**Dexterous humanoid robot hand: product brief**

**Who and why**
- Research groups that train manipulation on robot arms need a human-sized hand whose every joint can be commanded.
- We want a right hand with five fingers and 20 driven axes. The thumb must meet every fingertip.
- All drives and electronics are inside the hand. The arm offers only a flange and one socket.

**Performance**
- Peak push: 30 N at each fingertip, 24 N at the thumb's tip.
- Whole-hand grip on the palm: 70 N.
- Open hand to fist in 1 s.
- 30 kg hooked over the four fingers, static, also without power.
- Fingertip repeatability: ±0.2 mm.
- Duty: short moves, then long holds. Holding must not heat the hand, and losing the supply must not open the grip.

**Size and mass**
- Flange face to middle fingertip: 220 mm at most.
- Palm, thumb root aside: 100 mm wide and 60 mm thick at most.
- Fingers: 20 mm wide and 25 mm deep at most.
- Mass: 850 g at most.

**Interfaces (fixed)**
- The arm's adapter takes an oval spigot, 49 × 38 mm with 16.5 mm corner radii, 4.4 mm deep. Four radial M3 screws, 90° apart, sit 2.5 mm above the face.
- Six-pin Micro-Fit 3.0 plug through the flange: 24 to 48 V, 150 W at most, CAN FD. The arm's emergency stop cuts this supply.

**Environment**
- Dry laboratories, no washing down.
- No open gap in the palm that handled things can catch in.

**Volume and cost**
- 200 hands a year.
- Direct cost: 9,000 USD a hand at most. Any tool must pay for itself within three years.

**How we make things**
- We have our own assembly room, test benches and a small machine shop. Regional suppliers cover casting, sheet metal, machining, printing, plastics, rubber, powder metal, heat treatment, coating and electronics.

## Design

**What the joints have to carry**

I start with joint pitches of 40 and 40 mm and a 23 mm tip. I take the tip load 4 mm short of the end. On a straight finger 30 N then asks 30 × 99 mm = 2.97 N m of the base joint, 1.77 of the middle and 0.57 of the end. The thumb's 24 N asks 2.2 N m of its base joint, 91 mm away.

The hooked load is worse. 30 kg puts 73.5 N on each middle segment, which is 1.47 N m at the middle joint and 4.4 N m at the base of a straight finger. It only has to be held, and without current.

**Where twenty motors go**

Motors in the palm with tendons would make slim fingers. But 0.57 N m on a pulley of 6 mm radius pulls 95 N. On 130 mm of 1 mm rope (about 0.45 mm² of steel, 100 GPa) that is 0.27 mm of stretch, or 0.9 mm at the tip. Every outer cable would also cross the base and spread joints and be disturbed by them. I put one motor at each joint.

A motor and planetary head across the hinge would be simplest. The shortest unit I can lay out is 18.2 mm long, and a 20 mm finger has about 14 mm left inside its skin and cheeks. A worm lies lengthwise, but 3 N m at a 5 mm wheel radius puts 600 N on a tooth or two.

So each motor lies along its segment and turns a lead screw. A bronze nut slides along the screw, and a short link pushes a crank behind the hinge. A ball screw would waste less, but it runs back under load and would need a brake. My screw, 3 mm with 0.65 mm lead, has a lead angle of 4.4° against a friction angle of 5.9° at a coefficient of 0.1. It holds by itself as long as friction stays above about 0.075. The price is that nobody can push the fingers back by hand. Someone caught in the grip would stay caught after an emergency stop, so each hand needs a battery box with an opening button, which plugs into its socket in the arm's place. Whether that socket can be reached fast enough with the hand on an arm must be tried.

**Two cranks and two motor lengths**

All heads are 12 mm long, run at no more than 20,000 rpm, and sit on motors 10 mm across. With efficiencies of 0.81 and 0.425, the push is torque × ratio / 0.301 (mN m, N).

- Base joints: 15.4 mN m × 15.5 / 0.301 = 790 N from a 22 mm unit. The 6.3 mm crank starts at -53°, so its arm is 4.4 mm straight and 4.2 mm at 90°: at least 3.3 N m at both.
- Middle and end joints: 8.9 × 22 / 0.301 = 650 N from an 18.2 mm unit. The 4.5 mm crank has 3.1 mm of arm at both ends: 2.0 N m.

The short crank is there for room. It cuts the stroke from 9.0 to 6.4 mm, so the fork's floor rises 4.2 mm. The motor then ends 6.3 mm short of the hinge below. A 22 mm unit would end 2.5 mm from that hinge's axis, inside its tongue.

The thumb's swing and base joints use the long unit and its end joint the short one. Its rotation uses a short motor with the 15.5:1 head. That pushes 459 N on an arm of at least 8.8 mm, which is 4.0 N m against the 3.1 needed at 130 mm reach. The same drive spreads each finger by ±15° through a 7 mm lever. Spread is set to 1.8 N m, so a straight finger pushes only 16 N sideways.

**The hinge**

Fifteen of the joints are a steel fork round an aluminium tongue. A hardened 3 mm pin sits in the cheeks and runs in a bronze bush through the tongue. Holding 30 kg puts up to 1,056 N on the screw between straight and square. That is about 75 MPa of shear in the hinge pin and 220 MPa on the two 1.2 mm ears that hold the crank pin, and would be a fifth more with the finger bent 7.3° back, where the drivers don't let it go. The ears call for 7075, with its yield of about 500 MPa.

The link leans as it pushes, so bronze guide pins on the nut run in slots in the cheeks and keep the side load off the screw. They are 2.02 mm wide in 2.10 mm slots. Until the 0.04 mm on the loaded side closes up, the screw bends.

**Palm and thumb root**

The frame is a 4 mm plate on the flange. The finger knuckles pivot in it, with their motors in front and the spread drives flat on its back; one circuit board lies behind those, the other above the wrist. The palm comes to 51 mm thick.

Hooked on straight fingers, 30 kg bends the foot with 294 N × 142 mm = 42 N m. Ribs on both faces carry this past the thumb's window, and six M2.5 screws of class 12.9 hold the foot. One sits under the front rib, which the load tries to lift.

The thumb's rocker turns between two legs of the frame. A cross bent by 25° makes the thumb swing from 25 to 115° off the palm. A rubber bellows, moulded in one piece with the palm pad, closes the gap round it. Four posts carry the grip from the front shell to the frame and knuckle bridge.

**What the cost limit decides**

Fifteen forks and forty link halves a hand make 3,000 and 8,000 a year. Milled one by one in hard steel they would eat much of the budget, so they are metal injection moulded in 420 stainless, and only the fits are ground. Finger shells and fingertip cores, at 800 a year of each shape, are moulded in glass-filled nylon. The palm shells and thumb covers are needed 200 times, so they are printed in PA12 without tools. Frame, tongues and carriers are milled. One guide pin and one eye bush serve all twenty drives.

**Four wires over a hinge**

A motor has ten pins, and there is only about 1.4 mm beside each tongue. So every motor carries its own driver board, and only supply and an RS-485 pair cross a hinge, in loops round the bush. A magnet beyond each hinge passes a field sensor on that board. The controller therefore sees the joint itself, past the play of screw and link. The main board translates CAN FD; the power board makes two 18 V rails.

**Building and opening it**

Fingers are built from the tip inward: linkage on the tongue, fork and motor over it, hinge pin, guide pins, driver, carrier, shell. The thumb goes outward from its cross. The spread drives go on the frame with their levers, and each finger's trunnion is pushed into its lever and pinched. Boards, flange and shells follow. Three screws open the back for fuses, plugs and levers. Finger wires are soldered and the pads cover the shell screws, so a finger repair is bench work.

**Against the brief**

- 20 axes, flange and socket: met, with 15 + 5 drives and a spigot of 49 × 38 × 4.4 mm.
- Thumb to every fingertip: laid out for it, to be tested.
- Length 199 of 220 mm, palm 87 × 51 of 100 × 60 mm, fingers about 17 × 20 of 20 × 25 mm: met. The thumb's cuff is 25 mm wide and its sleeve up to 24 mm. I have yet to ask you whether the thumb counts as a finger; if so, both must be slimmer.
- Mass: met at a calculated 730 g, of which the drives are 168 g.
- 30 N at the fingertips: not shown yet. From straight to square the base joint gives a straight finger at least 3.3 N m / 99 mm = 33 N. At the ends of its linkage's travel that would be only 28 N bent fully back and 29 N fully closed. So the drivers stop these joints at straight and square, which gives up 105.3 - 90 = 15.3° of travel. Friction in the pins takes about 0.1 × 790 N × (1.5 + 1) mm = 0.2 N m, which leaves 31 N. A sample must prove that, or the motor must be stronger.
- 24 N at the thumb: just missed as the driver is set. The base joint needs 2.18 N m, and friction leaves about 2.16 of the driver's 2.3 N m. That limit must rise by 0.2, which the long unit's 3.3 N m allows. All drive ratings await a sample, since the units are built to order. A peak lasts 0.2 s, one motor of a chain at a time; then the screws hold.
- 70 N grip: met by the drives, as four fingertips push about 4 × 30 = 120 N. The front shell may sink 2 mm beside the thumb's opening, to be tested. If it touches a drive, it needs a rib.
- Fist in 1 s: met by calculation. The base joint takes 90 / 136.8 = 0.66 s and the thumb's swing 0.84 s.
- 30 kg without power: not shown yet, with the foot to be tested. The 1,200 N thrust bearing sees up to 1,056 N from straight to square if the fingers share alike. Locked fingers may not: above 25% × 1,200 / 1,056 = 28% of the load, one overloads its bearing. The sharing must be worked out, or the bearing be stronger. With straight fingers bent fully back it would see 1,270 N, which the shorter travel rules out. The worst foot screw is estimated at up to 1,800 N, to be tested. An M2 has a proof load of 2,010 N, too close for a load that can fall on someone, so the six are M2.5, with 3.39 mm² × 970 MPa = 3,290 N. A 4 mm foot would leave only (4 - 2.5) / 2 = 0.75 mm beside the thread. The front rib's foot is therefore 5 mm thick and the one on the thumb's side 4.6 mm, which leaves at least 1 mm. The head on the thumb's side just fits: its 4.8 mm counterbore leaves 0.35 mm of wall toward the rotation drive and 0.6 mm toward the spigot's edge, where the 0.5 mm chamfer thins it to 0.1 mm at the face.
- ±0.2 mm: to be tested. It rests on the joint sensors.
- Holding without heat, and grip kept when the supply fails: the screws lock and the motors then draw nothing. The boards' own warmth, and locking with grease and vibration, are to be tested. If a joint creeps, its screw needs a finer lead.
- Freeing someone caught after an emergency stop: missed. The box's battery, the way it tells the hand to open, and a quick way to the socket, which faces into the arm's adapter, have to be worked out.
- 24 to 48 V and 150 W: laid out for it. At rated torque the drives take (5 × 0.6 + 4 × 0.2 + 0.3) A × 18 V = 74 W. That the drivers' limit holds peaks to 150 W, converter losses included, has to be shown.
- No gap in the palm: met below the knuckles. The slots round the knuckles stay open and need covers, or a trial that nothing catches. The bellows stretches most with all thumb joints at their ends, so its life needs a test.
- Cost: not costed. The sum per hand and each mould's payback within three years have to be worked out before release. Moulded forks and links, printed palm shells and shared drive pieces serve it.

The finger hinges stay open, which dry laboratories allow. The screws' bending within the guide play is the life I trust least, and I will test it first.

The model that follows has no battery box. You will get no hand from us until that box is designed and tried on an arm.

design.py (build123d, millimetres) builds the pieces and their assembly, and ends with product, the parts list, where each made piece names the folder of its shop programs. Its other words: bodies: what moves as one, the first standing still; joins: how the copies of a body hold; joints: a tree, each at 0 in the pose drawn; loops: pins that close a linkage; couples: gears, screws, belts and cables; order: each copy with the way it comes from, and how far; show: about six seconds of the product at work; stands: false if it is held, hung or bolted down; mounted: what a wall, door or bench holds; slings: cloth or cord fast to two bodies; bends: pressed aside as the other moves; part_of: the larger machine; carries: the load of its use; yearly: how many are made in a year; spec: the ratings, loads, sizes and flows of such a product; drives: what moves each axis; tools: tool points with their payload; harnesses: wires and cables with their ends, holds and runs, cut to length; tolerances: datums, sizes and fits that matter, by piece. Part 1 of 3:

FILE: design.py
"""A right five-finger robot hand with 20 driven axes. Every axis has a brushless gearmotor, a self-locking lead screw, a slider and a link."""

import bisect
import functools
import itertools
import math
from collections import defaultdict, namedtuple

from build123d import *


# ---- One joint: origin on the hinge pin, x along it, y toward the back of the digit, the drive below
AXIS = 2.3  # screw axis and cheek slots, behind the hinge
FORK_HALF, FORK_FRONT, FORK_BACK, FORK_TOP, FORK_END = 6.2, -4.7, 9.4, 4.5, -26.5
POCKET_HALF, POCKET_FRONT, POCKET_BACK = 4.9, -3.8, 8.55
SILL, BAR = -6.9, -8.4  # upper and lower edge of the bar across the fork's front
SLOT_W, SLOT_TOP, SLOT_END, CHEEK_ROUND = 2.1, -2.4, -19.6, 0.6
HINGE_SEAT, PIN_D, BUSH_D, BUSH_L, BUSH_CHAMFER = 3, 2, 4, 9.6, 0.15
RUN, PRESS = 0.01, 0.02  # play of a ground journal, picked to suit its bore; interference of a bush, whose bore closes in by as much
HINGE_D = HINGE_SEAT + 0.01  # an oversize hinge pin in a ground seat
EASY = 0.03  # play of a turned journal, a pilot, a bonded pin, and the rocker's two far-apart pins
ROCKER_PIN_D, ROCKER_PIN_L, ROCKER_PIN_HEAD = HINGE_D + RUN - EASY, 10, 4  # its thick end sits in a leg, where one reamer can pass both
PIN_SEAT, LEG_SEAT = PIN_D - PRESS, ROCKER_PIN_HEAD - PRESS  # seats in aluminium are reamed under size
TONGUE_HALF, TONGUE_R, TONGUE_ROOT, TONGUE_TOP, TONGUE_BACK, LOBE = 3.5, 4.8, 4.9, 6.8, 7, 2.1
NOTCH_HALF, NOTCH_FLOOR, CUP_FLOOR = 2.3, [(-6, -2.6), (8, -2.6)], 1.3
ROOT_ROUND, CUP_ROUND, CUP_FRONT = 2, 1.5, -1  # blends that lead a finger's bending from the tongue into the channel's walls
FLOOR, MOTOR_FACE = -19.7, -22.2
MOTOR_D, NOSE_D, NOSE_THREAD, KEY_HALF = 10, 7.5, 1.9, 3.3  # the motor's nose holds its thrust bearing; its terminal block is its key
RING_D, RING_H, RING_SEAT = 9, 1.5, 9.15  # the ring nut on the nose, sunk in the floor
GEARHEAD, MOTOR_ENDS, MOTOR_PINS = 12, 2.2, -28.4  # the two-stage head with its bearings and flange, from the nose's face; what the motor adds to its stack
STACKS, INPUT_RPM = {"Short": 4, "Palm": 4, "Long": 7.8, "Knuckle": 7.8}, 20000  # the stators' lengths; the drivers keep every head to this speed
SCREW_D, LEAD, SCREW_TIP = 3, 0.65, -7.3
SHORT_LIFT, SHORT_TIP = 4.2, -5.7  # in middle and end joints floor and screw tip lie higher, so that head and motor fit the segment
SLIDER_HALF, SLIDER_R, SLIDER_TOP, SLIDER_END = 2.3, 3.2, 1.7, -2.2  # the slider is the screw's nut
Linkage = namedtuple("Linkage", "crank angle link eye foot screw")  # the crank, straight; the link's length, the radii of its ends, and its screw
LONG = Linkage(6.3, -53, 12.4, 2.1, 2.25, (2.6, 4.4))  # the crank's arm is about the same straight and at 90 degrees
SHORT = Linkage(4.5, -50, 9.7, 2, 2.2, (3.1, 4.45))  # of the middle and end joints
LINK_HALF, EYE_SEAT, EYE_ROOM = 2.2, 3, 0.1
ARMS, STUB_D, LINK_FLANK = (2.5, 4.6), 3.2, 3.7  # the link's arms turn on two stubs of the slider
STUB_END, GUIDE_SEAT, GUIDE_SHANK, GUIDE_HEAD, GUIDE_T, GUIDE_PLAY = ARMS[1] + 0.05, 1.6, 1.7, 3.4, 0.9, 0.08
GUIDE_FLATS, FLAT_PLACE, SEAT_POSITION = SLOT_W - GUIDE_PLAY, 0.01, 0.04  # a guide pin's width; how true its flats lie to its shank, and its seat to the stubs
MAGNET_D, MAGNET_L, MAGNET_R, MAGNET_ANGLE = 1.5, 6, 3.4, -155  # a rod magnet in each tongue tells the joint's own angle
SEAT_Y, SEAT_TOP, SEAT_X, SEAT_Z, DEEP_HEAD = 8.1, -20.5, 3.6, -23.5, 11.4  # the step and two threads that every fork but a knuckle's is held by
END_HALF, LUG_BACK, LUG_TOP, HOOK_PLAY = 5.05, -0.4, -24.1, 0.05  # the fork's end, with a lug on each side for a carrier's hooks
BOARD_Y, BOARD_T, BOARD_HALF, BOARD_TOP, DIGIT_BOARD_END, PALM_BOARD_END = -2.8, 0.8, 4.6, -8.6, -33, -36
TAB_W, TAB_TOP, SENSOR_Z = 4.4, -5.8, -7.5  # the board's tab holds the field sensor under the tongue
PAD_X, PAD_PITCH, UPPER_PADS, LOWER_PADS = 3.8, 1.1, -10, -31.6  # wire pads of the driver boards
HEAD_D, HEAD_H, SINK_D = 2.8, 0.85, 3.3  # countersunk M1.6 of JCIS 10-70 No. 0 class 3, and its countersink

# ---- Fingers
SEGMENT, TIP = 40, 23
SHELL_HALF, SHELL_FRONT, SHELL_BACK, SHELL_BULGE, SHELL_TOP, SHELL_BEVEL = 8, -6.45, 12.4, 13.2, 33.2, 0.5
FIRST_ENDS, MIDDLE_ENDS = (6.8, 2.4, 36.2), (6, -2.8, 37.3)  # lower end in front and behind, upper end behind
FIRST_RAMP, MIDDLE_RAMP = [(13.5, 6.6), (12.2, 10.8, 8), (9.4, 16.5, 12), (5, 21)], [(13.5, 7.9), (12.2, 10, 6), (8.6, 17.5, 30), (6, 42)]  # the crescent that blends the back's bulge into its crown
ROOM_FRONT, ROOM_BACK = -4.95, 11.3
SHELL_SCREW_X, SHELL_SCREW_Y, SHELL_SCREW_Z, SHORT_SCREW_Z = 7.4, -1.4, -17.5, -19  # under the pad; in a short drive's fork beside the gearhead
PAD_SUNK, PAD_PROUD, RIB_HIGH, RIBS, RIB_PITCH, RIB_START = 0.35, 0.3, 0.3, 13, 1.25, 10.2
PAD_EDGE = [(-9, 8.1), (1.3, 8.1, 6), (0.9, 20, 40), (-1, 31.8, 3.2), (-9, 31.8)]
TIP_RIM, TIP_SKIRT, RIM, NAIL = 5.3, -1.9, 1.6, [(13.5, 7), (15, 24), (10.9, 24)]
TIP_STUB, TIP_PIN = (-0.4, 7, 14), (3, 10.5)  # front, back and top of the tongue's stub; its cross pin
CRUSH_X, CRUSH_RIB = 2, [(7.6, 0.4, -0.2), (8.4, 0.5, 0.025), (14.3, 0.6, 0.055)]  # ribs in the core's socket: place; height, half width and grip on the stub
# Rows of the lofted bodies: height, half width, front, back, fullness
TIP_ROWS = [(-3, 8.3, -6.6, 13.2, 3.3), (3, 8.3, -6.6, 13.2, 3.3), (7.6, 8.25, -6.45, 13.1, 3.1), (12, 8, -4.9, 12.9, 2.8), (16.2, 7.3, -2.2, 12.6, 2.5),
            (19.6, 6, 0.8, 12.1, 2.3), (21.7, 4.2, 3.5, 11.1, 2.1), (22.7, 2.2, 5.6, 9.6, 2), (TIP, 0.7, 7, 8.3, 2)]
CORE_ROWS = [(-3.5, 7.65, -6, 12.55, 3.3), (3, 7.45, -5.8, 12.35, 3.25), (8, 7.2, -5.5, 12, 3.1), (12, 6.2, -3.6, 10.6, 3), (15.5, 5.3, -1.8, 9.4, 3), (17.6, 4, 0.4, 8.4, 2.6)]

# ---- Where the fingers stand, and their angles: trunnion x and z, middle of the spread; spread, base, middle, end as drawn
HINGE_Y, PIVOT, SPREAD = -15.5, 13, 15  # the controller narrows the spread toward a neighbour and as a finger closes
Finger = namedtuple("Finger", "x z rest angles side lean")  # side, lean: where its spread drive lies
FINGERS = {"index": Finger(27.1, 76.6, 4, (7, 10, 70, 54), -1, 0), "middle": Finger(8, 83, 0, (0, 0, 19.5, 22), -1, 4),
           "ring": Finger(-11.7, 80.5, -3.5, (-3.5, 0, 6.5, 1), 1, 0), "little": Finger(-29.1, 68.6, -11, (-9.5, 0, 0, 0), 1, -4)}
BASE_RANGE, BEND_RANGE = (0, 90), (0, 90)  # from the straight finger; the drivers stop a base joint there, though its linkage could go from -7.3 to 98
KNUCKLE_DROP, KNUCKLE_TIP, KNUCKLE_SLIDER_END, KNUCKLE_SKIRT = 1.4, -7.7, -3, 1.2  # for the longer stroke of the base joint's linkage and its longer nut, its motor and screw tip lie lower
STOP_SILL, STOP_ANGLE = -5.6, 99  # a knuckle's sill stands higher, as the closing stop
CHEEK_HOLE = (6.2, -6.8, 1.4)  # place and diameter

# ---- Thumb
THUMB_X, THUMB_Z, CROSS, THUMB_SEGMENT = 25, 34, 22.5, 48
THUMB_ANGLES, THUMB_RANGES, ROTATION_RANGE = (5, 33.5, 64.5), ((0, 90), (0, 80), (0, 85)), (-4, 32)  # swing, base, end
CROSS_BEND = 25  # the cross is bent toward the palm, so that the thumb swings from 25 to 115 degrees and meets every fingertip
CROSS_STOP = (6.6, 4.44)  # the wing that stops the swing
ROCKER_Y, ROCKER_R, ROCKER_ARM, ROCKER_MAGNET = 0.5, 3.2, 11.5, (3.1, -1.6)
LIP_START, LIP_FRONT, LIP_T = 4.6, -19.6, 1.6  # the rocker's lips are screwed to both sides of the swing fork
SLEEVE_ROWS = [(18, 12.2, -11.6, 13.9, 2.2), (26, 11.8, -10.9, 14.1, 2.2), (40, 10.3, -8.4, 13.8, 2.4), (51, 9.2, -7.4, 13.3, 2.8)]
CUFF_EDGE, CUFF_D, CUFF_Y, CUFF_GRIP, SHOULDER = [(-15, 16.7), (17, 11.1), (17, 18), (-15, 24.4)], 25.2, 0.8, 0.25, [(17, 19.8), (-15, 24.4)]
THUMB_ROWS = [(2, 9.2, -7, 13.6, 3.2), (14, 9.5, -6.9, 13.5, 3), (27.5, 9.5, -6.7, 13, 2.8), (33, 9.2, -6.4, 11.2, 2.7), (39, 8.3, -4.5, 10, 2.4),
              (44, 6.4, -1.5, 9.1, 2.2), (47, 3.9, 1.4, 7.8, 2), (48.3, 1, 3.9, 5.7, 2)]
THUMB_FACET = [(1, 11.5, 2.5), (13, 12, 2.4), (21, 14.2, 1.3), (29, 19, 0.3)]  # height, and how far out its front and back edge lie
THUMB_PAD_EDGE = [(-10, 8.8), (-2.6, 8.8, 4), (-0.8, 31, 30), (4.4, 44, 10), (9, 52), (-10, 52)]
# Folds of the bellows, in the thumb's plane: reach and height of the top, of the bottom, and width to the palm's and the far side
FOLDS = [((-9, 56), (-15, 16), 16.5, 8), ((2, 66), (-6, 10), 14.5, 11), ((11.5, 61), (2, 15), 14.5, 13), ((15.2, 64), (7.4, 9.8), 19, 20.5),
         ((17.2, 55.8), (13, 18.4), 14.5, 9.5), ((21.6, 60.4), (18, 13), 18.5, 21), ((23.2, 54), (23.8, 22), 13.8, 12.6),
         ((26.6, 58.4), (30, 14.6), 17, 19.5), ((28.4, 52.8), (36.8, 28.4), 12.9, 12.9)]
FOLD_WALL = 1.2  # the folds are deepest on the far side, where they open as the thumb swings
NECK_D, NECK_Y, BEAD_D, BEAD_EDGE = 22.6, 0.4, 24.2, [(-15, 12.7), (17, 2.2), (17, 3.5), (-15, 14)]  # the lip grips the sleeve's neck, behind a bead

# ---- Palm
FLANGE_HALF, FLANGE_DEEP, FLANGE_END_R, FLANGE_H, FLANGE_TOP, FLANGE_HOLES = 24.5, 19, 16.5, 4.4, 8, 2.5
FLANGE_CHAMFER, FLANGE_FLOOR = 0.5, 1.8
PALM_MID, PALM_WALL, PALM_START, PALM_PAD_SUNK, PALM_BEVEL = -4.5, 2, 5.2, 0.8, 0.8
PALM_ROWS = [(PALM_START, 26.8, -21, 21, (2.6, 2.6)), (14, 31.3, -23.4, 23, (3, 3)), (25, 35.7, -25.2, 24, (3.5, 3.3)), (38, 39.2, -25.7, 24, (4, 3.4)),
             (50, 41.4, -25.7, 23, (4.6, 3.2)), (62, 42.7, -25.5, 21.3, (4.7, 3)), (72, 43.2, -25.4, 19.3, (5, 2.85)), (80, 43.2, -25.4, 16.5, (5.2, 2.6)),
             (88, 42.8, -25.4, 12.2, (5.2, 2.4)), (94, 42.2, -25.4, 7.2, (5.2, 2.4)), (100, 41.4, -25.4, 1, (5.2, 2.4))]
FRONT_RIM = [(-50, 73.2), (-32, 72.4, 20), (-22, 75.5, 3), (-18.4, 84.6, 2), (13.2, 87.2, 3), (18, 81.4, 3), (50, 81.4)]
RIM_BEVEL = (-23.1, 30)  # where the front rim begins to fall away under the closed fingers, and at what angle
BACK_RIM = [(-50, 75), (-29.5, 90.6, 12), (-22, 91.2, 6), (-16, 95.4, 5), (-8.5, 96.8, 6), (-2.6, 94.2, 5), (3.5, 98, 6), (11.5, 98, 6), (20.5, 91.4, 8), (33, 91.8, 14), (50, 79)]
SEAM = [(-0.6, 0), (-5, 74), (-5, 110)]
THUMB_GAP = (18, 53)  # the front shell is open to its edge, to pass the thumb; there the back shell reaches under the pad
PALM_PAD_EDGE = [(50, 6.4), (12, 7.8, 100), (-19, 12.2, 60), (-50, 20), (-50, 59), (-8, 73, 90), (22, 75.2, 90), (50, 75.2)]
PALM_PAD_SIDE = [(-23, 10), (-8.9, 18, 6), (-11.6, 55, 12), (-24, 66)]  # where it ends on the little finger's side
PANEL_PROUD, PANEL_EDGE = 0.6, [(41, 99), (39.8, 62, 90), (30.3, 19, 19), (0, 15.3, 80)]  # one half
PANEL_SEAM, PANEL_BORDER = [(41.6, 99), (40.4, 62, 90), (30.8, 18.4, 19.6), (0, 14.7, 80)], [(46, 99), (45, 62, 90), (33.6, 15, 21), (0, 11, 80)]
LIGHT_HALF, LIGHT_Z, LIGHT_H = 14.5, 16.9, 2.8  # its lower edge lies in the panel's seam
SIDE_SCREWS, TAB_FACE, TAB_HALF = [(-42.2, -7.4, 60), (42.9, -7.4, 72)], 1.75, 3.2
FRAME_FRONT, FRAME_BACK, LEG_BACK, LEFT_LEG, RIGHT_LEG = -3, 1, 10.5, (-18.5, -14.5), (19.1, 23.1)
WINDOW, RIB_TOP, RIGHT_RIB_TOP, RIB_OUT = (18.5, 40.5), 42.4, 41.1, 27.4  # the rocker's window, and the legs' back ribs; the right one ends under a spread motor
RIB_FRONT, RIB_LOW, RIB_END = -7.8, -5.6, 66  # front ribs take the fingers' bending past the window and the grommets
TRUNNION_D, TRUNNION_SEAT, TRUNNION_FLATS, TRUNNION_CORE, BOSS_D, BOSS_BACK = 6, 7.2, 3.8, 2.2, 9.4, 5.7
LEVER, LEVER_DROOP, HUB_Y, LEVER_MAGNET = 7, 1.2, (6.2, 10.2), (-0.6, -3.5)
NOTCH_CUTTER, CLEVIS_REACH, CLEVIS_ANGLE = 14, 4.65, -37  # the lever's notch for the link: its cutter, and where that stops, seen from the pin
YOKE_R, YOKE_ROUND, YOKE_BACK, YOKE_SLOPE = BOSS_D / 2 + 0.3, 0.5, 7.8, 20  # the yoke over the notch carries the front ear
HUB_TOP, PINCH_X, PINCH_BACK, PINCH_SLIT, JAW_ROUND = 4.4, -4.35, 9.4, 1.1, 2  # the pinch screw sits on the full height of the upper jaw
HUB_ROOM = [(-37.2, 58), (37.2, 58), (37, 70), (34, 80.4), (31.6, 82.2), (16, 85.5), (13.4, 88.4), (5, 88), (-28, 82.5), (-37, 71)]  # the levers' room in the back shell
PINCH_ROOMS = [(9.2, 14.2, 89.8), (29, 33.8, 83.1)]  # for the middle and index fingers' pinch screws: from, to and top
MOUNT_HALF, MOUNT_TOP, MOUNT_END, MOUNT_SCREWS, MOUNT_Z = 5.6, -17, -26, 3.6, -20.4
DOWEL_L, DOWEL_OUT = 5, 1.7  # a dowel between each mount's screws takes the thrust
CHEEK_T, CHEEK_HALF, CHEEK_TOP, MOUNT_SLOT = 0.8, 2.9, -5, (-16.8, -5.9)
LEVER_PIN, SPREAD_PIN, ROTATION_PIN = 5.9, -0.8, -1.9  # y and z of the pin that a drive in the palm pushes
BRIDGE_FRONT, BRIDGE_WALL, BRIDGE_POSTS = -22.3, -20.5, [(-2.05, 85.3), (17.55, 80.6)]
BRIDGE_NOTCHES, NOTCH_PITCH, NOTCH_DEEP = [(-25.4, 74.2), (10.5, 87.9)], 4.6, 1.2
FOOT_SCREWS = [(-16, -0.3), (-16, 7.6), (4.3, -0.3), (4.3, 7.6), (21.35, 4.5), (-19.8, -5.3)]  # the last holds down the front rib, which a hooked load pulls on
FRONT_POSTS = [(-8, BRIDGE_FRONT, 68.6), (18, BRIDGE_FRONT, 70), (-1.2, FRAME_FRONT, 47.3), (-5, FRAME_FRONT, 15)]  # they take the grip from the front shell
FRONT_SCREWS, FLANGE_HEADS = [(-9, -12.5), (9, -12.5)], 4  # from under the flange
BACK_POSTS, BACK_SCREW = [(-34, 47), (34.8, 52), (-24.8, 17.5), (26, 17.5)], (-20.9, 4.6)  # the back shell comes off after three screws that are reached from outside
MAIN_Y, MAIN_END, MAIN_TOP, MAIN_HALF, MAIN_POSTS = 13.3, 49, 72.5, 30, [(15.4, 60), (15.4, 69), (-17.6, 66)]
POWER_Y, POWER_POSTS, LARGE_BOARD_T = 14.6, [(-16.5, 28), (21.1, 28), (4.3, 12)], 1.2
POWER_EDGE = [(-16, 9), (16, 9), (24.5, 25), (24.5, 35), (-23, 35), (-23, 25)]
WRIST_SOCKET_X, POWER_OUTLET, MAIN_INLET = -6.2, 33, 58.2
DIGIT_SOCKETS = {"little": -23.8, "ring": -11.9, "middle": 0, "thumb": 11.9, "index": 23.8}  # along the main board's lower edge
GROMMET_D, GROMMET_SLIT, GROMMETS = 4, 2.2, {"index": (15.5, 44.3), "middle": (2.5, 44.3), "ring": (-5, 44.3), "little": (-26.2, 24), "thumb": (-11.6, 44.3)}
LINK_NETS, LINK_PADS = ["+18VB", "GND", "CANH", "CANL", "+18VA"], [(2.1 * k - 3.6, 0) for k in range(5)]  # between the two large boards

X, Y, Z = Vector(1, 0, 0), Vector(0, 1, 0), Vector(0, 0, 1)
CUT, KEEP, TOOL = Mode.SUBTRACT, Mode.INTERSECT, Mode.PRIVATE
PITCH = {1.6: 0.35, 2: 0.4, 2.5: 0.45, 3: 0.5, NOSE_D: 0.35}
Bore = namedtuple("Bore", "kind at way d depth lead", defaults=[None])  # kind: drill, ream, flat (a counterbore), sink (90 degrees), tap, blind (a blind thread)


def thread_pitch(bore):
    return bore.lead or PITCH.get(bore.d, 0)


def polar(r, degrees):
    return r * math.cos(math.radians(degrees)), r * math.sin(math.radians(degrees))


def outline(corners):
    """A flat face through corners (u, v), or (u, v, radius) where they are rounded."""
    points, bends = [Vector(*c[:2]) for c in corners], []
    for k, (corner, p) in enumerate(zip(corners, points)):
        a, b = (points[k - 1] - p).normalized(), (points[(k + 1) % len(points)] - p).normalized()
        r, half = corner[2] if len(corner) > 2 else 0, math.acos(max(-1, a.dot(b))) / 2
        bends.append([p + a * (r / math.tan(half)), p + (a + b).normalized() * (r / math.sin(half) - r), p + b * (r / math.tan(half))] if r else [p])
    edges = []
    for bend, after in zip(bends, bends[1:] + bends[:1]):
        edges += [Edge.make_three_point_arc(*bend)] if len(bend) > 1 else []
        edges += [Edge.make_line(bend[-1], after[0])] if (bend[-1] - after[0]).length > 1e-6 else []
    return Face(Wire(edges))


def rect(u0, u1, v0, v1, r=0, r_top=None):
    r_top = r if r_top is None else r_top
    return [(u0, v0, r), (u1, v0, r), (u1, v1, r_top), (u0, v1, r_top)]


def disc(u, v, d):
    return rect(u - d / 2, u + d / 2, v - d / 2, v + d / 2, d / 2)


def crowned(half, front, back, r_front, r_back, draft):
    """A rounded section whose front and back fall away from the middle by the draft."""
    fall = half * math.tan(math.radians(draft))
    return [(-half, front + fall, r_front), (0, front), (half, front + fall, r_front), (half, back - fall, r_back), (0, back), (-half, back - fall, r_back)]


def slab(axis, start, end, corners, mode=Mode.ADD):
    """Sketches an outline across an axis (x: y, z; y: x, z; z: x, y) and extrudes it from start to end."""
    plane, way = {"x": (Plane.YZ, X), "y": (Plane.XZ, Y), "z": (Plane.XY, Z)}[axis]
    return extrude(Pos(way * start) * (plane * outline(corners)), end - start, dir=way, mode=mode)


def taper(levels, mode=Mode.ADD):
    """Lofts straight between outlines at their heights."""
    return loft([Pos(0, 0, z) * outline(corners) for z, corners in levels], ruled=True, mode=mode)


def rod(at, way, d, length, mode=Mode.ADD, end_d=None):
    plane = Plane(at, z_dir=way)
    add(Solid.make_cylinder(d / 2, length, plane) if end_d is None else Solid.make_cone(d / 2, end_d / 2, length, plane), mode=mode)


def drill(bores):
    for kind, at, way, d, depth, _ in bores:
        rod(at, way, d, depth, CUT, d - 2 * depth if kind == "sink" else None)
        if kind == "blind":
            rod(at, way, d - PITCH[d], depth + 2 * PITCH[d], CUT)


def reamed(at, way, d, depth, lead=0.2):
    return [Bore("ream", at, way, d, depth), Bore("sink", at, way, d + 2 * lead, lead + 0.1)]


def sunk(at, way, depth, deeper=0.0, hole=1.7, sink=SINK_D):
    """The hole of a countersunk screw, M1.6 unless said."""
    return [Bore("drill", at, way, hole, depth), Bore("sink", at, way, sink + 2 * deeper, (sink - hole) / 2 + deeper)]


def section(z, half, front, back, full, mid=None, count=24, relief=None):
    """A smooth section: fullness 2 is an ellipse, 6 nearly square; (front, back) if they differ."""
    mid, full, points = (front + back) / 2 if mid is None else mid, full if isinstance(full, tuple) else (full, full), []
    for k in range(count):
        c, s = polar(1, 360 * k / count + (8 if relief else 90))
        n, deep = (full[1], back - mid) if s > 0 else (full[0], mid - front)
        r = (abs(c) ** n + abs(s) ** n) ** (-1 / n)
        points.append(Vector(half * r * c, mid + (deep - (relief(half * r * c, z) if relief and s > 0 else 0)) * r * s, z))
    return Wire([Edge.make_spline(points, periodic=True, parameters=list(range(count + 1)))])


def body(rows, grow=0.0):
    """A smooth solid through rows, grown or shrunk all round. Its sections stand evenly along its flank."""
    wires, count = [], len(rows) + 2
    along = list(itertools.accumulate((math.dist(a[:2], b[:2]) for a, b in zip(rows, rows[1:])), initial=0))
    slopes = [[(q - p) / (along[b] - along[a]) for p, q in zip(rows[a], rows[b])] for a, b in ((max(k - 1, 0), min(k + 1, len(rows) - 1)) for k in range(len(rows)))]
    for step in range(count + 1):
        s = along[-1] * step / count
        k = min(bisect.bisect(along, s), len(rows) - 1) - 1
        span, t = along[k + 1] - along[k], (s - along[k]) / (along[k + 1] - along[k])
        z, half, front, back, full = (p + (q - p) * t * t * (3 - 2 * t) + span * t * (1 - t) * (m * (1 - t) - n * t) for p, q, m, n in zip(*rows[k:k + 2], *slopes[k:k + 2]))
        rise, spread = (m * (1 - t) + n * t for m, n in zip(slopes[k][:2], slopes[k + 1][:2]))
        out, up = polar(grow, math.degrees(math.atan2(-spread, rise)))
        wires.append(section(z + up, half + out, front - out, back + out, full, count=16))
    return Solid.make_loft(wires)


def stepped(front, back, way, start=1.5, end=7.5):
    """All that lies beyond a shell's end, which steps from one height in front to another behind."""
    return [(-25, front), (start, front, 3), (end, back, 3.5), (28, back), (28, back + 30 * way), (-25, back + 30 * way)]


# ---- The pieces of a joint
MAGNET_AT, MOTOR_WEB = polar(MAGNET_R, MAGNET_ANGLE), FLOOR - RING_H - MOTOR_FACE
DROPS = {"Short": -SHORT_LIFT, "Long": 0, "Knuckle": KNUCKLE_DROP, "Palm": 0}  # of the motor's face, by the size of the drive
NOSES = {size: MOUNT_TOP if size == "Palm" else FLOOR - drop for size, drop in DROPS.items()}
MOTOR_END = {size: NOSES[size] - GEARHEAD - MOTOR_ENDS - stack for size, stack in STACKS.items()}


def fork_seats(drop=0.0):
    return [Bore("ream", (FORK_HALF, 0, 0), -X, HINGE_SEAT, 2 * FORK_HALF), Bore("ream", (0, AXIS, MOTOR_FACE - drop), Z, NOSE_D + EASY, MOTOR_WEB)]


def fork_threads(shell_z, through):
    return [*[Bore("tap", (s * SEAT_X, SEAT_Y, SEAT_Z), -Y, 1.6, 3.6) for s in (-1, 1)], *[Bore("tap", (s * FORK_HALF, SHELL_SCREW_Y, shell_z), X * -s, 1.6, through) for s in (-1, 1)]]


FORK_BORES = fork_seats() + fork_threads(SHELL_SCREW_Z, 2.1)
SHORT_FORK_BORES = fork_seats(-SHORT_LIFT) + fork_threads(SHORT_SCREW_Z, FORK_HALF - KEY_HALF)
KNUCKLE_BORES = fork_seats(KNUCKLE_DROP)


def fork_pocket(size):
    floor, top = NOSES[size], FORK_TOP + 8
    sill, fall = (STOP_SILL, STOP_ANGLE - 90) if size == "Knuckle" else (SILL, 0)
    window = outline([(0.15 - POCKET_HALF, sill, 0.5), (POCKET_HALF - 0.15, sill, 0.5), (POCKET_HALF + 0.04, top + 1), (-POCKET_HALF - 0.04, top + 1)])
    with BuildPart() as pocket:
        taper([(floor, rect(0.2 - POCKET_HALF, POCKET_HALF - 0.2, POCKET_FRONT + 0.1, POCKET_BACK - 0.2, 1, 0.3)),
               (top, rect(-POCKET_HALF - 0.1, POCKET_HALF + 0.1, POCKET_FRONT - 0.2, POCKET_BACK + 0.1, 1.3, 0.6))])
        extrude(Pos(0, FORK_FRONT, 0) * (Plane.XZ * window), 2.7, dir=(0, *polar(1, fall)), both=True)  # for the tongue
        for s in (-1, 1) if size == "Long" else ():  # bosses for the shell's screws
            slab("z", FLOOR, SHELL_SCREW_Z + 1.4, rect(s * 4.75 - 0.6, s * 4.75 + 0.6, -5, -0.1, 0, 0.3), CUT)
    return pocket.part


def motor_seat(drop=0.0):
    face = MOTOR_FACE - drop
    with BuildPart() as seat:
        rod((0, AXIS, face), -Z, MOTOR_D + 0.15, 14, end_d=MOTOR_D + 0.42)
        slab("y", -4, 0, [(-KEY_HALF, face), (KEY_HALF, face), (KEY_HALF + 0.15, face - 14), (-KEY_HALF - 0.15, face - 14)])
    return seat.part


def fork_head(end, size):
    """Two slotted cheeks with rounded edges, a back wall, and a floor that is clamped between the motor's face and its ring nut."""
    drop, back = DROPS[size], FORK_BACK + 0.1
    with BuildPart() as head:
        slab("z", end, FORK_TOP + 1, crowned(FORK_HALF, FORK_FRONT, FORK_BACK, 2.6, 2, 0.6))
        slab("x", -7, 7, [(BOARD_Y, end), (back, end), (back, FORK_TOP - 0.95, 3), (2.2, FORK_TOP, 0.9), (1.7, 2.8, 0.9), (-3.3, 2.8, 3.4),
                          (FORK_FRONT - 0.1, -5, 12), (FORK_FRONT - 0.1, BAR), (BOARD_Y, BAR, 0.6)], KEEP)
        fillet([e for e in head.edges() if e.bounding_box().min.Z > 0 and abs(e.center().X) > POCKET_HALF], CHEEK_ROUND)
        add(fork_pocket(size), mode=CUT)
        slab("x", -7, 7, rect(AXIS - SLOT_W / 2, AXIS + SLOT_W / 2, SLOT_END - min(drop, drop / 2), SLOT_TOP, SLOT_W / 2), CUT)
        rod((0, AXIS, FLOOR - drop), -Z, RING_SEAT, RING_H, CUT)
        drill([Bore("sink", (s * FORK_HALF, 0, 0), X * -s, HINGE_SEAT + 0.2, 0.25) for s in (-1, 1)])
    return head.part


def digit_fork(size, bores):
    below = FORK_END - 1
    with BuildPart() as fork:
        add(fork_head(FORK_END, size))
        slab("x", -7, 7, rect(SEAT_Y, 10, below, SEAT_TOP), CUT)
        add(motor_seat(DROPS[size]), mode=CUT)
        for s in (-1, 1):
            slab("x", s * END_HALF, s * 7, [(LUG_BACK, below), (10, below), (10, SEAT_TOP), (-3, SEAT_TOP), (-3, LUG_TOP), (LUG_BACK, LUG_TOP, 1.1)], CUT)
            slab("z", below, SEAT_TOP, [(s * (END_HALF - 0.7), SEAT_Y + 0.1), (s * 6, SEAT_Y + 0.1), (s * (END_HALF + 0.1), SEAT_Y - 0.7)], CUT)
        slab("x", -7, 7, rect(LUG_BACK, 2 * AXIS - LUG_BACK, below, min(MOTOR_FACE - DROPS[size], SEAT_TOP)), CUT)
        drill(bores)
    return fork.part


def make_fork():
    return digit_fork("Long", FORK_BORES)


def make_short_fork():
    """The fork of a short drive: the same outside, with a higher floor and a deeper seat for the gearhead."""
    return digit_fork("Short", SHORT_FORK_BORES)


TRUNNION_FLANGE, TRUNNION_CHAMFER, TRUNNION_MOUTH = (11, 0.8), 0.4, 0.7  # the bush's mouth clears the fillet at the trunnion's root
KNUCKLE_BACK, TRUNNION_END = FRAME_FRONT - HINGE_Y - TRUNNION_FLANGE[1], HUB_Y[1] - HINGE_Y


def trunnion_core():
    return Solid.make_cone(TRUNNION_CORE / 2, TRUNNION_CORE / 2 + 0.27, 30, Plane((0, POCKET_BACK - 0.4, -PIVOT), z_dir=Y))


def make_knuckle_fork(bores=KNUCKLE_BORES, stock=0.0):
    """A finger's base fork, in one piece with the trunnion that it spreads on. Pad and trunnion."""
    r, c, (y, z, d) = (TRUNNION_D - RUN) / 2 + stock, TRUNNION_CHAMFER, CHEEK_HOLE
    pad, flat, end, step = TRUNNION_FLANGE[0] / 2 - 0.5, TRUNNION_FLATS / 2, TRUNNION_D / 2 - 0.07, HUB_Y[0] - HINGE_Y - 0.4
    floor, face = FLOOR - KNUCKLE_DROP, MOTOR_FACE - KNUCKLE_DROP
    with BuildPart() as fork:
        add(fork_head(face - KNUCKLE_SKIRT, "Knuckle"))
        add(motor_seat(KNUCKLE_DROP), mode=CUT)
        slab("x", -7, 7, [(5.5, face - 2), (10, face - 2), (10, floor - 1), (8.4, floor - 1), (7.6, floor - 1.8), (7.6, face), (5.5, face)], CUT)  # clear of the frame's ribs
        revolve(Pos(0, 0, -PIVOT) * outline([(0, POCKET_BACK), (pad + 0.4, POCKET_BACK), (pad, KNUCKLE_BACK, 0.3), (r, KNUCKLE_BACK, 0.6), (r, step - 0.1), (end, step),
                                             (end, TRUNNION_END - c), (end - c, TRUNNION_END), (0, TRUNNION_END)]), Axis((0, 0, -PIVOT), Y))
        for s in (-1, 1):  # flats for the lever's clamp, with a lead-in
            slab("x", -4, 4, [(u, s * v - PIVOT, *rest) for u, v, *rest in [(step, 4), (step, flat, 0.3), (TRUNNION_END - c, flat), (TRUNNION_END + 0.1, flat - c), (TRUNNION_END + 0.1, 4)]], CUT)
        add(trunnion_core(), mode=CUT)
        drill(bores + [Bore("drill", (FORK_HALF, y, z), -X, d, 2 * FORK_HALF)])
    return fork.part


STUB_R = (STUB_D - EASY) / 2
SLIDER_EDGE = [(STUB_R - 0.1, STUB_END), (STUB_R, STUB_END - 0.1), (STUB_R, SLIDER_HALF, ARMS[0] - SLIDER_HALF), (SLIDER_R, SLIDER_HALF)]  # one half, about the stubs' axis


def slider_bores(end):
    return [Bore("tap", (0, AXIS, SLIDER_TOP), -Z, SCREW_D, SLIDER_TOP - end, LEAD), *[Bore("drill", (s * STUB_END, AXIS, 0), X * -s, GUIDE_SEAT, GUIDE_SHANK + 0.1) for s in (-1, 1)]]


def slider_nut(end):
    """The lead screw's bronze nut, with a stub on each side for the link. Thread, stubs, eye and slots run in MoS2 grease."""
    with BuildPart() as slider:
        add(Pos(0, AXIS, 0) * Rot(0, 90, 0) * turned([(r, s * x, *rest) for s in (1, -1) for r, x, *rest in [(0, STUB_END), *SLIDER_EDGE][::s]]))
        slab("x", -5, 5, rect(-2, 7, end, SLIDER_TOP), KEEP)
        drill(slider_bores(end))
    return slider.part


def make_slider():
    return slider_nut(SLIDER_END)


def make_knuckle_slider():
    return slider_nut(KNUCKLE_SLIDER_END)


def make_guide_pin():
    """Its shank is bonded in a stub of the slider, which so keeps its size. The ground flats of its head slide in the cheek's slot, and take only the link's side load."""
    r = (GUIDE_SEAT - EASY) / 2
    with BuildPart() as pin:
        add(turned([(0, -GUIDE_SHANK), (r - 0.2, -GUIDE_SHANK), (r, 0.2 - GUIDE_SHANK), (r, 0), (GUIDE_HEAD / 2, 0), (GUIDE_HEAD / 2, GUIDE_T), (0, GUIDE_T)]))
        Box(2 * GUIDE_HEAD, GUIDE_FLATS, 10, mode=KEEP)
    return pin.part


def around(centre, r, start, end):
    """The rounded corner whose arc runs about a centre from one direction to another."""
    u, v = polar(r / math.cos(math.radians(end - start) / 2), (start + end) / 2)
    return centre[0] + u, centre[1] + v, r


def link_bores(side, form):
    """The eye's bush and the slider's stubs line the halves up. The screw has play and a flat seat, and only clamps them."""
    way, screw = X * -side, (side * LINK_FLANK, *form.screw)
    return [Bore("ream", (side * ARMS[1], 0, 0), way, STUB_D, ARMS[1] - ARMS[0]), Bore("ream", (side * LINK_HALF, 0, form.link), way, EYE_SEAT, LINK_HALF),
            Bore("drill", screw, way, 1.8, LINK_FLANK) if side > 0 else Bore("tap", screw, way, 1.6, LINK_FLANK)]


LINK_HEEL, LINK_WAIST, SHORT_TOE = 2.8, (0.45, 3.9), 0.5
# A link's side view: the slope of its back, which runs straight from the heel to the eye; where its flank and its arm end; the toe of its foot; the front of arm and shank.
# The short link bends round the tongue's belly, which its foot comes close to.
LINK_VIEWS = {LONG: (18, 7.6, 9.7, (-LONG.foot, 1.3, LONG.foot), (1.9, [(1.2, 5.2, 3), (*LINK_WAIST, 3)]), [(-LONG.eye, LONG.link - 0.6, LONG.eye), (*LINK_WAIST, 0.5)]),
              SHORT: (25, 6.3, 7.9, (-SHORT.foot, 1.45, SHORT.foot), (2.1, [(1.8, 3.2, 4.6)]), [(-SHORT.eye, SHORT.link - SHORT.eye, SHORT.eye), (1.25, SHORT.link - SHORT.eye, 1.2), (1.5, 3.2)])}


def link_room(form):
    """What slider and screw sweep as the link leans back, from 3 to 20 degrees."""
    groove, gap = SCREW_D / 2 + 0.1, outline(rect(-ARMS[0], ARMS[0], -9, SLIDER_TOP + 0.25, 0, 0.5))
    with BuildPart() as room:
        extrude(Plane.XZ * gap, 7, dir=(0, *polar(1, 20)))
        extrude(Plane.XZ * gap, 4, dir=-Y)
        if form == SHORT:  # the shank ends blunt over the slider
            slab("x", -ARMS[0], ARMS[0], rect(-4, SHORT_TOE, 0, LINK_WAIST[1]))
        extrude(Rot(3, 0, 0) * outline(rect(-groove, groove, -4, groove, 0, groove)), form.link - form.eye - 0.05)
    return room.part

def link_half(side, form, bores=None):
    """An arm on the slider's stub, and half of the shank, which wraps round the back of the screw."""
    (slope, flank_top, arm_top, toe, (arm_y, arm), shank), r = LINK_VIEWS[form], form.foot
    crown = around((0, form.link), form.eye, slope, 90)
    heel, shoulder = ((crown[0] + (crown[1] - z) * math.tan(math.radians(slope)), z) for z in (LINK_HEEL, arm_top))
    foot = [toe, (-r, -r, r), (1.2, -r, r), (*heel, 2)]
    flank = [(0, -3), (ARMS[1], -3), (ARMS[1], LINK_HEEL - 0.4), (LINK_FLANK, LINK_HEEL, 0.2), (LINK_FLANK, flank_top, 1), (LINK_HALF, arm_top - 0.1), (0, arm_top - 0.1)]
    with BuildPart() as link:
        slab("x", 0, side * ARMS[1], foot + [shoulder, (arm_y, arm_top), *arm])
        slab("y", -3, 6, [(side * x, *rest) for x, *rest in flank], KEEP)
        slab("x", 0, side * LINK_HALF, foot + [crown, (-form.eye, form.link + form.eye, form.eye), *shank])
        add(link_room(form), mode=CUT)
        drill(bores or link_bores(side, form))
    return link.part


def make_link():
    return link_half(1, LONG)


def make_tapped_link():
    return link_half(-1, LONG)


def make_short_link():
    return link_half(1, SHORT)


def make_short_tapped_link():
    return link_half(-1, SHORT)


def turned(corners):
    """A round piece from its half section (radius, height)."""
    with BuildPart() as piece:
        revolve(Plane.XZ * outline(corners), Axis.Z)
    return piece.part


def plain_bush(pin, seat, length):
    inner, outer, c = (pin + RUN + PRESS) / 2, (seat + PRESS) / 2, BUSH_CHAMFER
    return turned([(inner, 0), (outer - c, 0), (outer, c), (outer, length - c), (outer - c, length), (inner + 0.1, length), (inner, length - 0.1)])


def make_hinge_bush():
    return plain_bush(HINGE_D, BUSH_D, BUSH_L)


def make_eye_bush():
    """One bush through both halves of the link's eye."""
    return plain_bush(PIN_D, EYE_SEAT, 2 * LINK_HALF)


def crank_pin(form, angle=0.0):
    return polar(form.crank, form.angle + angle)


def tongue_bores(form):
    return [*reamed((TONGUE_HALF, 0, 0), -X, BUSH_D, 2 * TONGUE_HALF), *reamed((TONGUE_HALF, *crank_pin(form)), -X, PIN_SEAT, 2 * TONGUE_HALF, 0.15),
            Bore("drill", (TONGUE_HALF, *MAGNET_AT), -X, MAGNET_D + 0.05, 2 * TONGUE_HALF)]


SCALLOP = polar(SHORT.crank - SHORT.eye - EYE_ROOM + NOTCH_CUTTER / 2, SHORT.angle)  # the notch is deeper under a short link's eye: its cutter's centre there
LOBE_SLOPES = {LONG: 15, SHORT: 45}  # from the crank's lobe to the tongue's back


@functools.cache
def tongue(top, form):
    """The tongue that turns in a fork, with its crank and the notch for the link."""
    belly, slope = form.angle - math.degrees(math.acos((TONGUE_R - LOBE) / form.crank)), LOBE_SLOPES[form]
    lobe = around(crank_pin(form), LOBE, belly, -slope)
    with BuildPart() as part:
        slab("x", -TONGUE_HALF, TONGUE_HALF, [(-TONGUE_R, top), around((0, 0), TONGUE_R, -180, belly), lobe,
                                              (TONGUE_BACK, lobe[1] + (TONGUE_BACK - lobe[0]) / math.tan(math.radians(slope)), 5), (TONGUE_BACK, top)])
        slab("x", -NOTCH_HALF, NOTCH_HALF, NOTCH_FLOOR + [(8, -8), (-6, -8)], CUT)
        if form == SHORT:
            rod((-NOTCH_HALF, *SCALLOP), X, NOTCH_CUTTER, 2 * NOTCH_HALF, CUT)
        drill(tongue_bores(form))
    return part.part


def seat_bores(back, lift=0.0):
    return [b for s in (-1, 1) for b in sunk((s * SEAT_X, back, SEAT_Z + lift), -Y, back - SEAT_Y, round(max(back - DEEP_HEAD, 0), 2))]


def carrier(length, form, blends=True):
    """A tongue under a channel for the motor. Its hooks take the next fork's lugs, and its back is screwed against that fork's step."""
    cup, half, hook, throat = TONGUE_ROOT + CUP_FLOOR, END_HALF + HOOK_PLAY, length + LUG_TOP + HOOK_PLAY, LUG_BACK + 0.1
    wide, low, r = TONGUE_HALF + ROOT_ROUND, TONGUE_ROOT - ROOT_ROUND, CUP_ROUND * blends
    with BuildPart() as root:
        slab("x", -FORK_HALF, FORK_HALF, rect(CUP_FRONT, TONGUE_BACK, low, cup))
        for s in (-1, 1) if blends else ():
            slab("y", -2, 8, [(s * TONGUE_HALF, low - 1), (s * TONGUE_HALF, TONGUE_ROOT, ROOT_ROUND), (s * (wide + 1), TONGUE_ROOT), (s * (wide + 1), low - 1)], CUT)
    with BuildPart() as part:
        slab("z", TONGUE_ROOT, length + SEAT_TOP, rect(-FORK_HALF, FORK_HALF, BOARD_Y + 0.2, FORK_BACK, 0, 2))
        slab("x", -7, 7, [(-6, 0), (CUP_FRONT, 0), (CUP_FRONT, cup + 2, 6), (throat, cup + 6, 6), (throat, hook, 1.05), (-6, hook)], CUT)
        add([tongue(cup, form), root.part])
        add(Pos(0, AXIS, 0) * turned([(0, cup), (half, cup, r), (half, length), (0, length)]), mode=CUT)
        slab("y", -8, AXIS, rect(-half, half, cup, length, r, 0), CUT)
        slab("z", length + FORK_END - 0.1, length, rect(-half, half, -8, SEAT_Y, 0, 1.05), CUT)
        drill(seat_bores(FORK_BACK, length))
    return part.part


def make_segment_carrier():
    return carrier(SEGMENT, LONG)


def make_middle_carrier():
    return carrier(SEGMENT, SHORT)


def make_thumb_carrier():
    return carrier(THUMB_SEGMENT, SHORT)


TIP_BORES = reamed((TONGUE_HALF, *TIP_PIN), -X, PIN_SEAT, 2 * TONGUE_HALF)


def make_tip_tongue():
    front, back, top = TIP_STUB
    with BuildPart() as part:
        add(tongue(TONGUE_TOP, SHORT))
        slab("x", -TONGUE_HALF, TONGUE_HALF, [(-3, TONGUE_ROOT), (back, TONGUE_ROOT), (back, top, 1.5), (front, top, 1.5), (front, TONGUE_TOP, 1.6), (-3, TONGUE_TOP)])
        drill(TIP_BORES)
    return part.part


OUTER_TONGUE, INNER_TONGUE = Location(Plane((0, 0, CROSS), x_dir=Y, z_dir=-Z)), Rot(-CROSS_BEND, 0, 0)


def make_thumb_cross():
    """Two tongues, square to each other, between the thumb's swing and base hinges."""
    def bent(*corners):
        return [(*tuple(point(INNER_TONGUE, 0, y, z))[1:], *r) for y, z, *r in corners]

    root, (reach, high) = CROSS / 2 - 3, CROSS_STOP
    with BuildPart() as part:
        add(INNER_TONGUE * tongue(TONGUE_ROOT, LONG))
        slab("x", -TONGUE_HALF, TONGUE_HALF, bent((-reach, high), (-TONGUE_R, high, 1.55), (-TONGUE_R, 2.5), (TONGUE_BACK, TONGUE_ROOT)) + [(TONGUE_HALF, root - 0.5), (TONGUE_HALF, root), (-2, root)])
        slab("x", -TONGUE_HALF, TONGUE_BACK, bent((-reach, high), (-TONGUE_R, high)) + [(0.5, root), (0.5, root + 2), (-TONGUE_HALF, root + 2), (-TONGUE_HALF, root)])  # meets the fork's cheek
        add(OUTER_TONGUE * tongue(CROSS - root, LONG))
    return part.part


PINCH_Y, CLEVIS_Y = (HUB_Y[0] + PINCH_BACK) / 2, FRAME_BACK + MOUNT_HALF
CLEVIS_FRONT = CLEVIS_Y - TONGUE_HALF


def clevis_way(side, reach):
    """A place on the line along which the notch opens."""
    u, v = polar(reach, CLEVIS_ANGLE)
    return Vector(side * (LEVER + u), CLEVIS_Y, v - LEVER_DROOP)


def lever_bores(side):
    """Side 1 points along x, side -1 is its mirror image."""
    top, (x, z) = (side * PINCH_X, PINCH_Y, HUB_TOP), LEVER_MAGNET
    return [*reamed((side * LEVER, HUB_Y[1], -LEVER_DROOP), -Y, PIN_SEAT, HUB_Y[1] - CLEVIS_FRONT, 0.15), Bore("drill", (side * x, HUB_Y[1], z), -Y, MAGNET_D + 0.05, HUB_Y[1] - HUB_Y[0]),
            Bore("drill", top, -Z, 1.7, top[2] - PINCH_SLIT / 2), Bore("tap", (*top[:2], -PINCH_SLIT / 2), -Z, 1.6, 3.5)]


def spread_lever(side, blends=True):
    """A slit hub whose two jaws, 2.5 thick, a screw pinches on the trunnion's flats with 500 N, and a clevis that holds the link's pin at both ends."""
    def sided(corners):
        return [(side * u, *rest) for u, *rest in corners]

    eye, flat, lug = around((LEVER, -LEVER_DROOP), LOBE, -90, YOKE_SLOPE), TRUNNION_FLATS / 2, PINCH_X - 1.6
    shoulder = eye[0] - (HUB_TOP - eye[1]) * math.tan(math.radians(YOKE_SLOPE))
    with BuildPart() as lever:
        slab("y", CLEVIS_FRONT, HUB_Y[1], sided([(lug, -2.9, 0.6), (-1, -5.15, 4), (2.2, -4.7, 3.6), (4, eye[1], 1.6), eye, (shoulder, HUB_TOP, 2.5), (lug, HUB_TOP, 0.3)]))
        slab("y", CLEVIS_FRONT, HUB_Y[0], sided([(lug - 1, -6), (4.7, -6), (3.2, 6), (lug - 1, 6)]), CUT)
        revolve(outline([(0, 0), (YOKE_R, 0), (YOKE_R, HUB_Y[0], YOKE_ROUND * blends), (0, HUB_Y[0])]), Axis.Y, mode=CUT)  # the front ear runs round the frame's boss
        slab("y", YOKE_BACK, HUB_Y[1], sided([(2.2, HUB_TOP), (10, 1), (10, HUB_TOP)]), CUT)  # the yoke steps down under the back shell's slope
        rod(clevis_way(side, CLEVIS_REACH) - Y * NOTCH_HALF, Y, NOTCH_CUTTER, 2 * NOTCH_HALF, CUT)
        slab("y", *HUB_Y, rect(-TRUNNION_D / 2 - 0.05, TRUNNION_D / 2 + 0.05, -flat, flat, 0.8), CUT)
        slab("y", *HUB_Y, sided(rect(lug - 1, 0, -PINCH_SLIT / 2, PINCH_SLIT / 2)), CUT)
        slab("y", PINCH_BACK, HUB_Y[1], sided(rect(lug - 1, PINCH_X, -6, 6)), CUT)  # the jaws' ends are narrower, under the back shell's slope
        if blends:
            rod((side * PINCH_X, PINCH_BACK + JAW_ROUND, -6), Z, 2 * JAW_ROUND, 12, CUT)
        drill(lever_bores(side))
    return lever.part


def make_spread_lever():
    return spread_lever(1)


def make_mirrored_lever():
    return spread_lever(-1)


def make_trunnion_bush():
    inner, outer, length, (d, t) = (TRUNNION_D + PRESS) / 2, (TRUNNION_SEAT + PRESS) / 2, BOSS_BACK - FRAME_FRONT - 0.1, TRUNNION_FLANGE
    c = TRUNNION_MOUTH
    return turned([(inner + c, -t), (d / 2, -t), (d / 2, 0), (outer, 0), (outer, length - 0.3), (outer - 0.3, length), (inner, length), (inner, c - t)])


MOUNT_BORES = [Bore("ream", (0, AXIS, MOUNT_TOP), -Z, NOSE_D + EASY, MOUNT_TOP - MOTOR_FACE), Bore("flat", (0, AXIS, MOUNT_TOP), -Z, RING_SEAT, RING_H),
               *[b for s in (-1, 1) for b in reamed((s * MOUNT_HALF, AXIS, MOUNT_Z), X * -s, PIN_D + RUN, 2, 0.1)],
               *[Bore("blind", (s * MOUNT_HALF, AXIS + t * MOUNT_SCREWS, MOUNT_Z), X * -s, 2, 3.7) for s in (-1, 1) for t in (-1, 1)]]  # either side may face the frame


def make_motor_mount():
    """Takes a fork's place for the drives in the palm: a block for the motor's nose, two slotted cheeks for the guide pins, and two heels that key the motor and bear on the frame."""
    with BuildPart() as mount:
        front, back = AXIS - CHEEK_HALF, AXIS + CHEEK_HALF
        slab("x", -MOUNT_HALF, MOUNT_HALF, [(BOARD_Y, MOUNT_END), (AXIS + 5.3, MOUNT_END), (AXIS + 5.3, MOUNT_TOP), (back, MOUNT_TOP, 1.6), (back, CHEEK_TOP, 2),
                                            (front, CHEEK_TOP, 2), (front, MOUNT_TOP, 1.6), (BOARD_Y, MOUNT_TOP)])
        slab("y", -4, 9, rect(CHEEK_T - MOUNT_HALF, MOUNT_HALF - CHEEK_T, MOUNT_TOP, 0), CUT)
        slab("x", -7, 7, rect(AXIS - SLOT_W / 2, AXIS + SLOT_W / 2, *MOUNT_SLOT, SLOT_W / 2), CUT)
        slab("y", -4, 9, rect(-KEY_HALF, KEY_HALF, MOUNT_END - 1, MOTOR_FACE), CUT)
        rod((0, AXIS, MOTOR_FACE), -Z, MOTOR_D + 0.2, 5, CUT)
        drill(MOUNT_BORES)
    return mount.part


ROTATION_X, LIP_OUT = RIGHT_LEG[0] - MOUNT_HALF, FORK_HALF + HOOK_PLAY + LIP_T
ROCKER_ENDS, ROCKER_STEP = (LEFT_LEG[1] + 0.45, RIGHT_LEG[0] - 0.45), THUMB_X + SEAT_TOP - 0.05
ROCKER_PIN, ROCKER_MAGNET_AT = (ROCKER_Y + ROCKER_ARM, THUMB_Z), (ROCKER_Y + ROCKER_MAGNET[0], THUMB_Z + ROCKER_MAGNET[1])
ROCKER_BORES = [*reamed((ROCKER_ENDS[1], ROCKER_Y, THUMB_Z), -X, BUSH_D, ROCKER_ENDS[1] - ROCKER_ENDS[0]),
                *reamed((ROTATION_X + TONGUE_HALF, *ROCKER_PIN), -X, PIN_SEAT, 2 * TONGUE_HALF, 0.15),
                Bore("drill", (ROCKER_ENDS[1], *ROCKER_MAGNET_AT), -X, MAGNET_D + 0.05, 10),
                *[b for s in (-1, 1) for b in sunk((THUMB_X + SHELL_SCREW_Z, HINGE_Y + SHELL_SCREW_Y, THUMB_Z + s * LIP_OUT), Z * -s, LIP_T, round(LIP_OUT - SHELL_SCREW_X, 2))],
                *[b for s in (-1, 1) for b in sunk((THUMB_X + SEAT_Z, HINGE_Y + KNUCKLE_BACK, THUMB_Z + s * SEAT_X), -Y, KNUCKLE_BACK - SEAT_Y, round(KNUCKLE_BACK - DEEP_HEAD, 2))]]


def make_thumb_rocker():
    """Holds the swing fork by its back, and rocks between the frame's legs."""
    (left, right), (y, z), face = ROCKER_ENDS, ROCKER_PIN, HINGE_Y + KNUCKLE_BACK
    gap = FORK_HALF + HOOK_PLAY
    lips = [(face, FORK_HALF), (face - LIP_T, gap + LIP_T), (LIP_FRONT, gap + LIP_T), (LIP_FRONT, gap + 0.3), (LIP_FRONT + 0.3, gap), (HINGE_Y + FORK_BACK, gap, 1.6)]
    with BuildPart() as rocker:
        slab("x", LIP_START, right, [(u, THUMB_Z + s * v, *r) for s in (1, -1) for u, v, *r in lips[::s]])
        slab("z", THUMB_Z - 9, THUMB_Z + 9, [(LIP_START + 5, LIP_FRONT - 1), (right + 1, LIP_FRONT - 1), (right + 1, -9.5)], CUT)
        slab("x", left, right, rect(HINGE_Y + FORK_BACK, face, THUMB_Z - FORK_HALF, THUMB_Z + FORK_HALF))
        slab("x", left, ROCKER_STEP, rect(HINGE_Y + SEAT_Y, face, THUMB_Z - FORK_HALF, THUMB_Z + FORK_HALF))
        for start, more in ((left, 0), (right - 10, 1.5)):
            slab("x", start, start + 10, rect(face, ROCKER_Y + ROCKER_R + more, THUMB_Z - ROCKER_R, THUMB_Z + ROCKER_R))
        slab("x", ROTATION_X - TONGUE_HALF, ROTATION_X + TONGUE_HALF, [(ROCKER_Y + ROCKER_R, THUMB_Z - ROCKER_R), (y + 2, z - 1.95, 2), (y + 2, z + 1.95, 2), (ROCKER_Y + ROCKER_R, THUMB_Z + ROCKER_R)])
        slab("z", THUMB_Z - 5, THUMB_Z + 5, rect(ROTATION_X - NOTCH_HALF, ROTATION_X + NOTCH_HALF, y - 5.4, y + 5, 1.6), CUT)
        drill(ROCKER_BORES)
    return rocker.part


# ---- The digits' skin
def finger_section(grow=0.0, back=SHELL_BULGE, r_back=4.5):
    return crowned(SHELL_HALF + grow, SHELL_FRONT - grow, back + grow, 4.5 + grow, r_back + grow, 1.5)


def shell_room():
    """The core of a finger shell, drawn out at its lower end."""
    with BuildPart() as room:
        taper([(-4, rect(-6.6, 6.6, -5.17, ROOM_BACK, 3.2, 3.1)), (20, rect(-6.38, 6.38, ROOM_FRONT, 10.95, 3, 3.1)), (39, rect(-6.21, 6.21, -4.76, 10.7, 2.85, 3.1))])
        for s in (-1, 1):  # ribs that bear on the fork
            taper([(14, rect(s * 6.85 - 0.6, s * 6.85 + 0.6, -2, 0.6)), (39, rect(s * 6.8 - 0.6, s * 6.8 + 0.6, -2.3, 0.9))], CUT)
        taper([(20, rect(-0.5, 0.5, FORK_BACK + 0.25, 12)), (34, rect(-0.65, 0.65, FORK_BACK + 0.1, 12)), (39, rect(-0.7, 0.7, FORK_BACK + 0.05, 12))], CUT)
    return room.part


def shell_screw_bores(z, outside):
    return [b for s in (-1, 1) for b in (*sunk((s * SHELL_SCREW_X, SHELL_SCREW_Y, z), X * -s, 1.6),
                                         Bore("flat", (s * outside, SHELL_SCREW_Y, z), X * -s, SINK_D + 0.1, outside - SHELL_SCREW_X))]


def finger_shell(front_end, back_end, back_top, ramp):
    with BuildPart() as crown:  # the slimmer, rounder upper part of the back
        slab("x", -9, 9, ramp + [(ramp[-1][0], 42.5), (ramp[0][0], 42.5)])
        slab("z", 0, 43, crowned(SHELL_HALF - 0.1, -12, SHELL_BACK, 2, 5.6, 1.5), CUT)
    with BuildPart() as recess:
        slab("x", -9, 9, PAD_EDGE)
        slab("z", 0, 40, finger_section(-PAD_SUNK), CUT)
    with BuildPart() as shell:
        slab("z", -3.5, 38, finger_section())
        split(bisect_by=Plane.YZ)
        for front, back, way in ((front_end, back_end, -1), (SHELL_TOP, back_top, 1)):  # the ends have draft from the middle
            extrude(Plane.YZ * outline(stepped(front, back, way)), 9, dir=Vector(1, 0, -0.018 * way).normalized(), mode=CUT)
        chamfer([e for e in shell.edges() if e.center().X > 0.1 and e.bounding_box().size.Y > 0.01], SHELL_BEVEL)
        mirror(about=Plane.YZ)
        add([crown.part, recess.part, shell_room()], mode=CUT)
        for s in (-1, 1):  # a long facet on each side of the back, which widens toward the next joint
            taper([(z, [(s * (9 + out), 6.3), (s * 14, 14), (s * (3.6 + out), 14)]) for z, out in ((-4, 1), (38, 0))], CUT)
        drill(shell_screw_bores(SEGMENT + SHORT_SCREW_Z, SHELL_HALF))
    return shell.part


def make_first_shell():
    return finger_shell(*FIRST_ENDS, FIRST_RAMP)


def make_middle_shell():
    return finger_shell(*MIDDLE_ENDS, MIDDLE_RAMP)
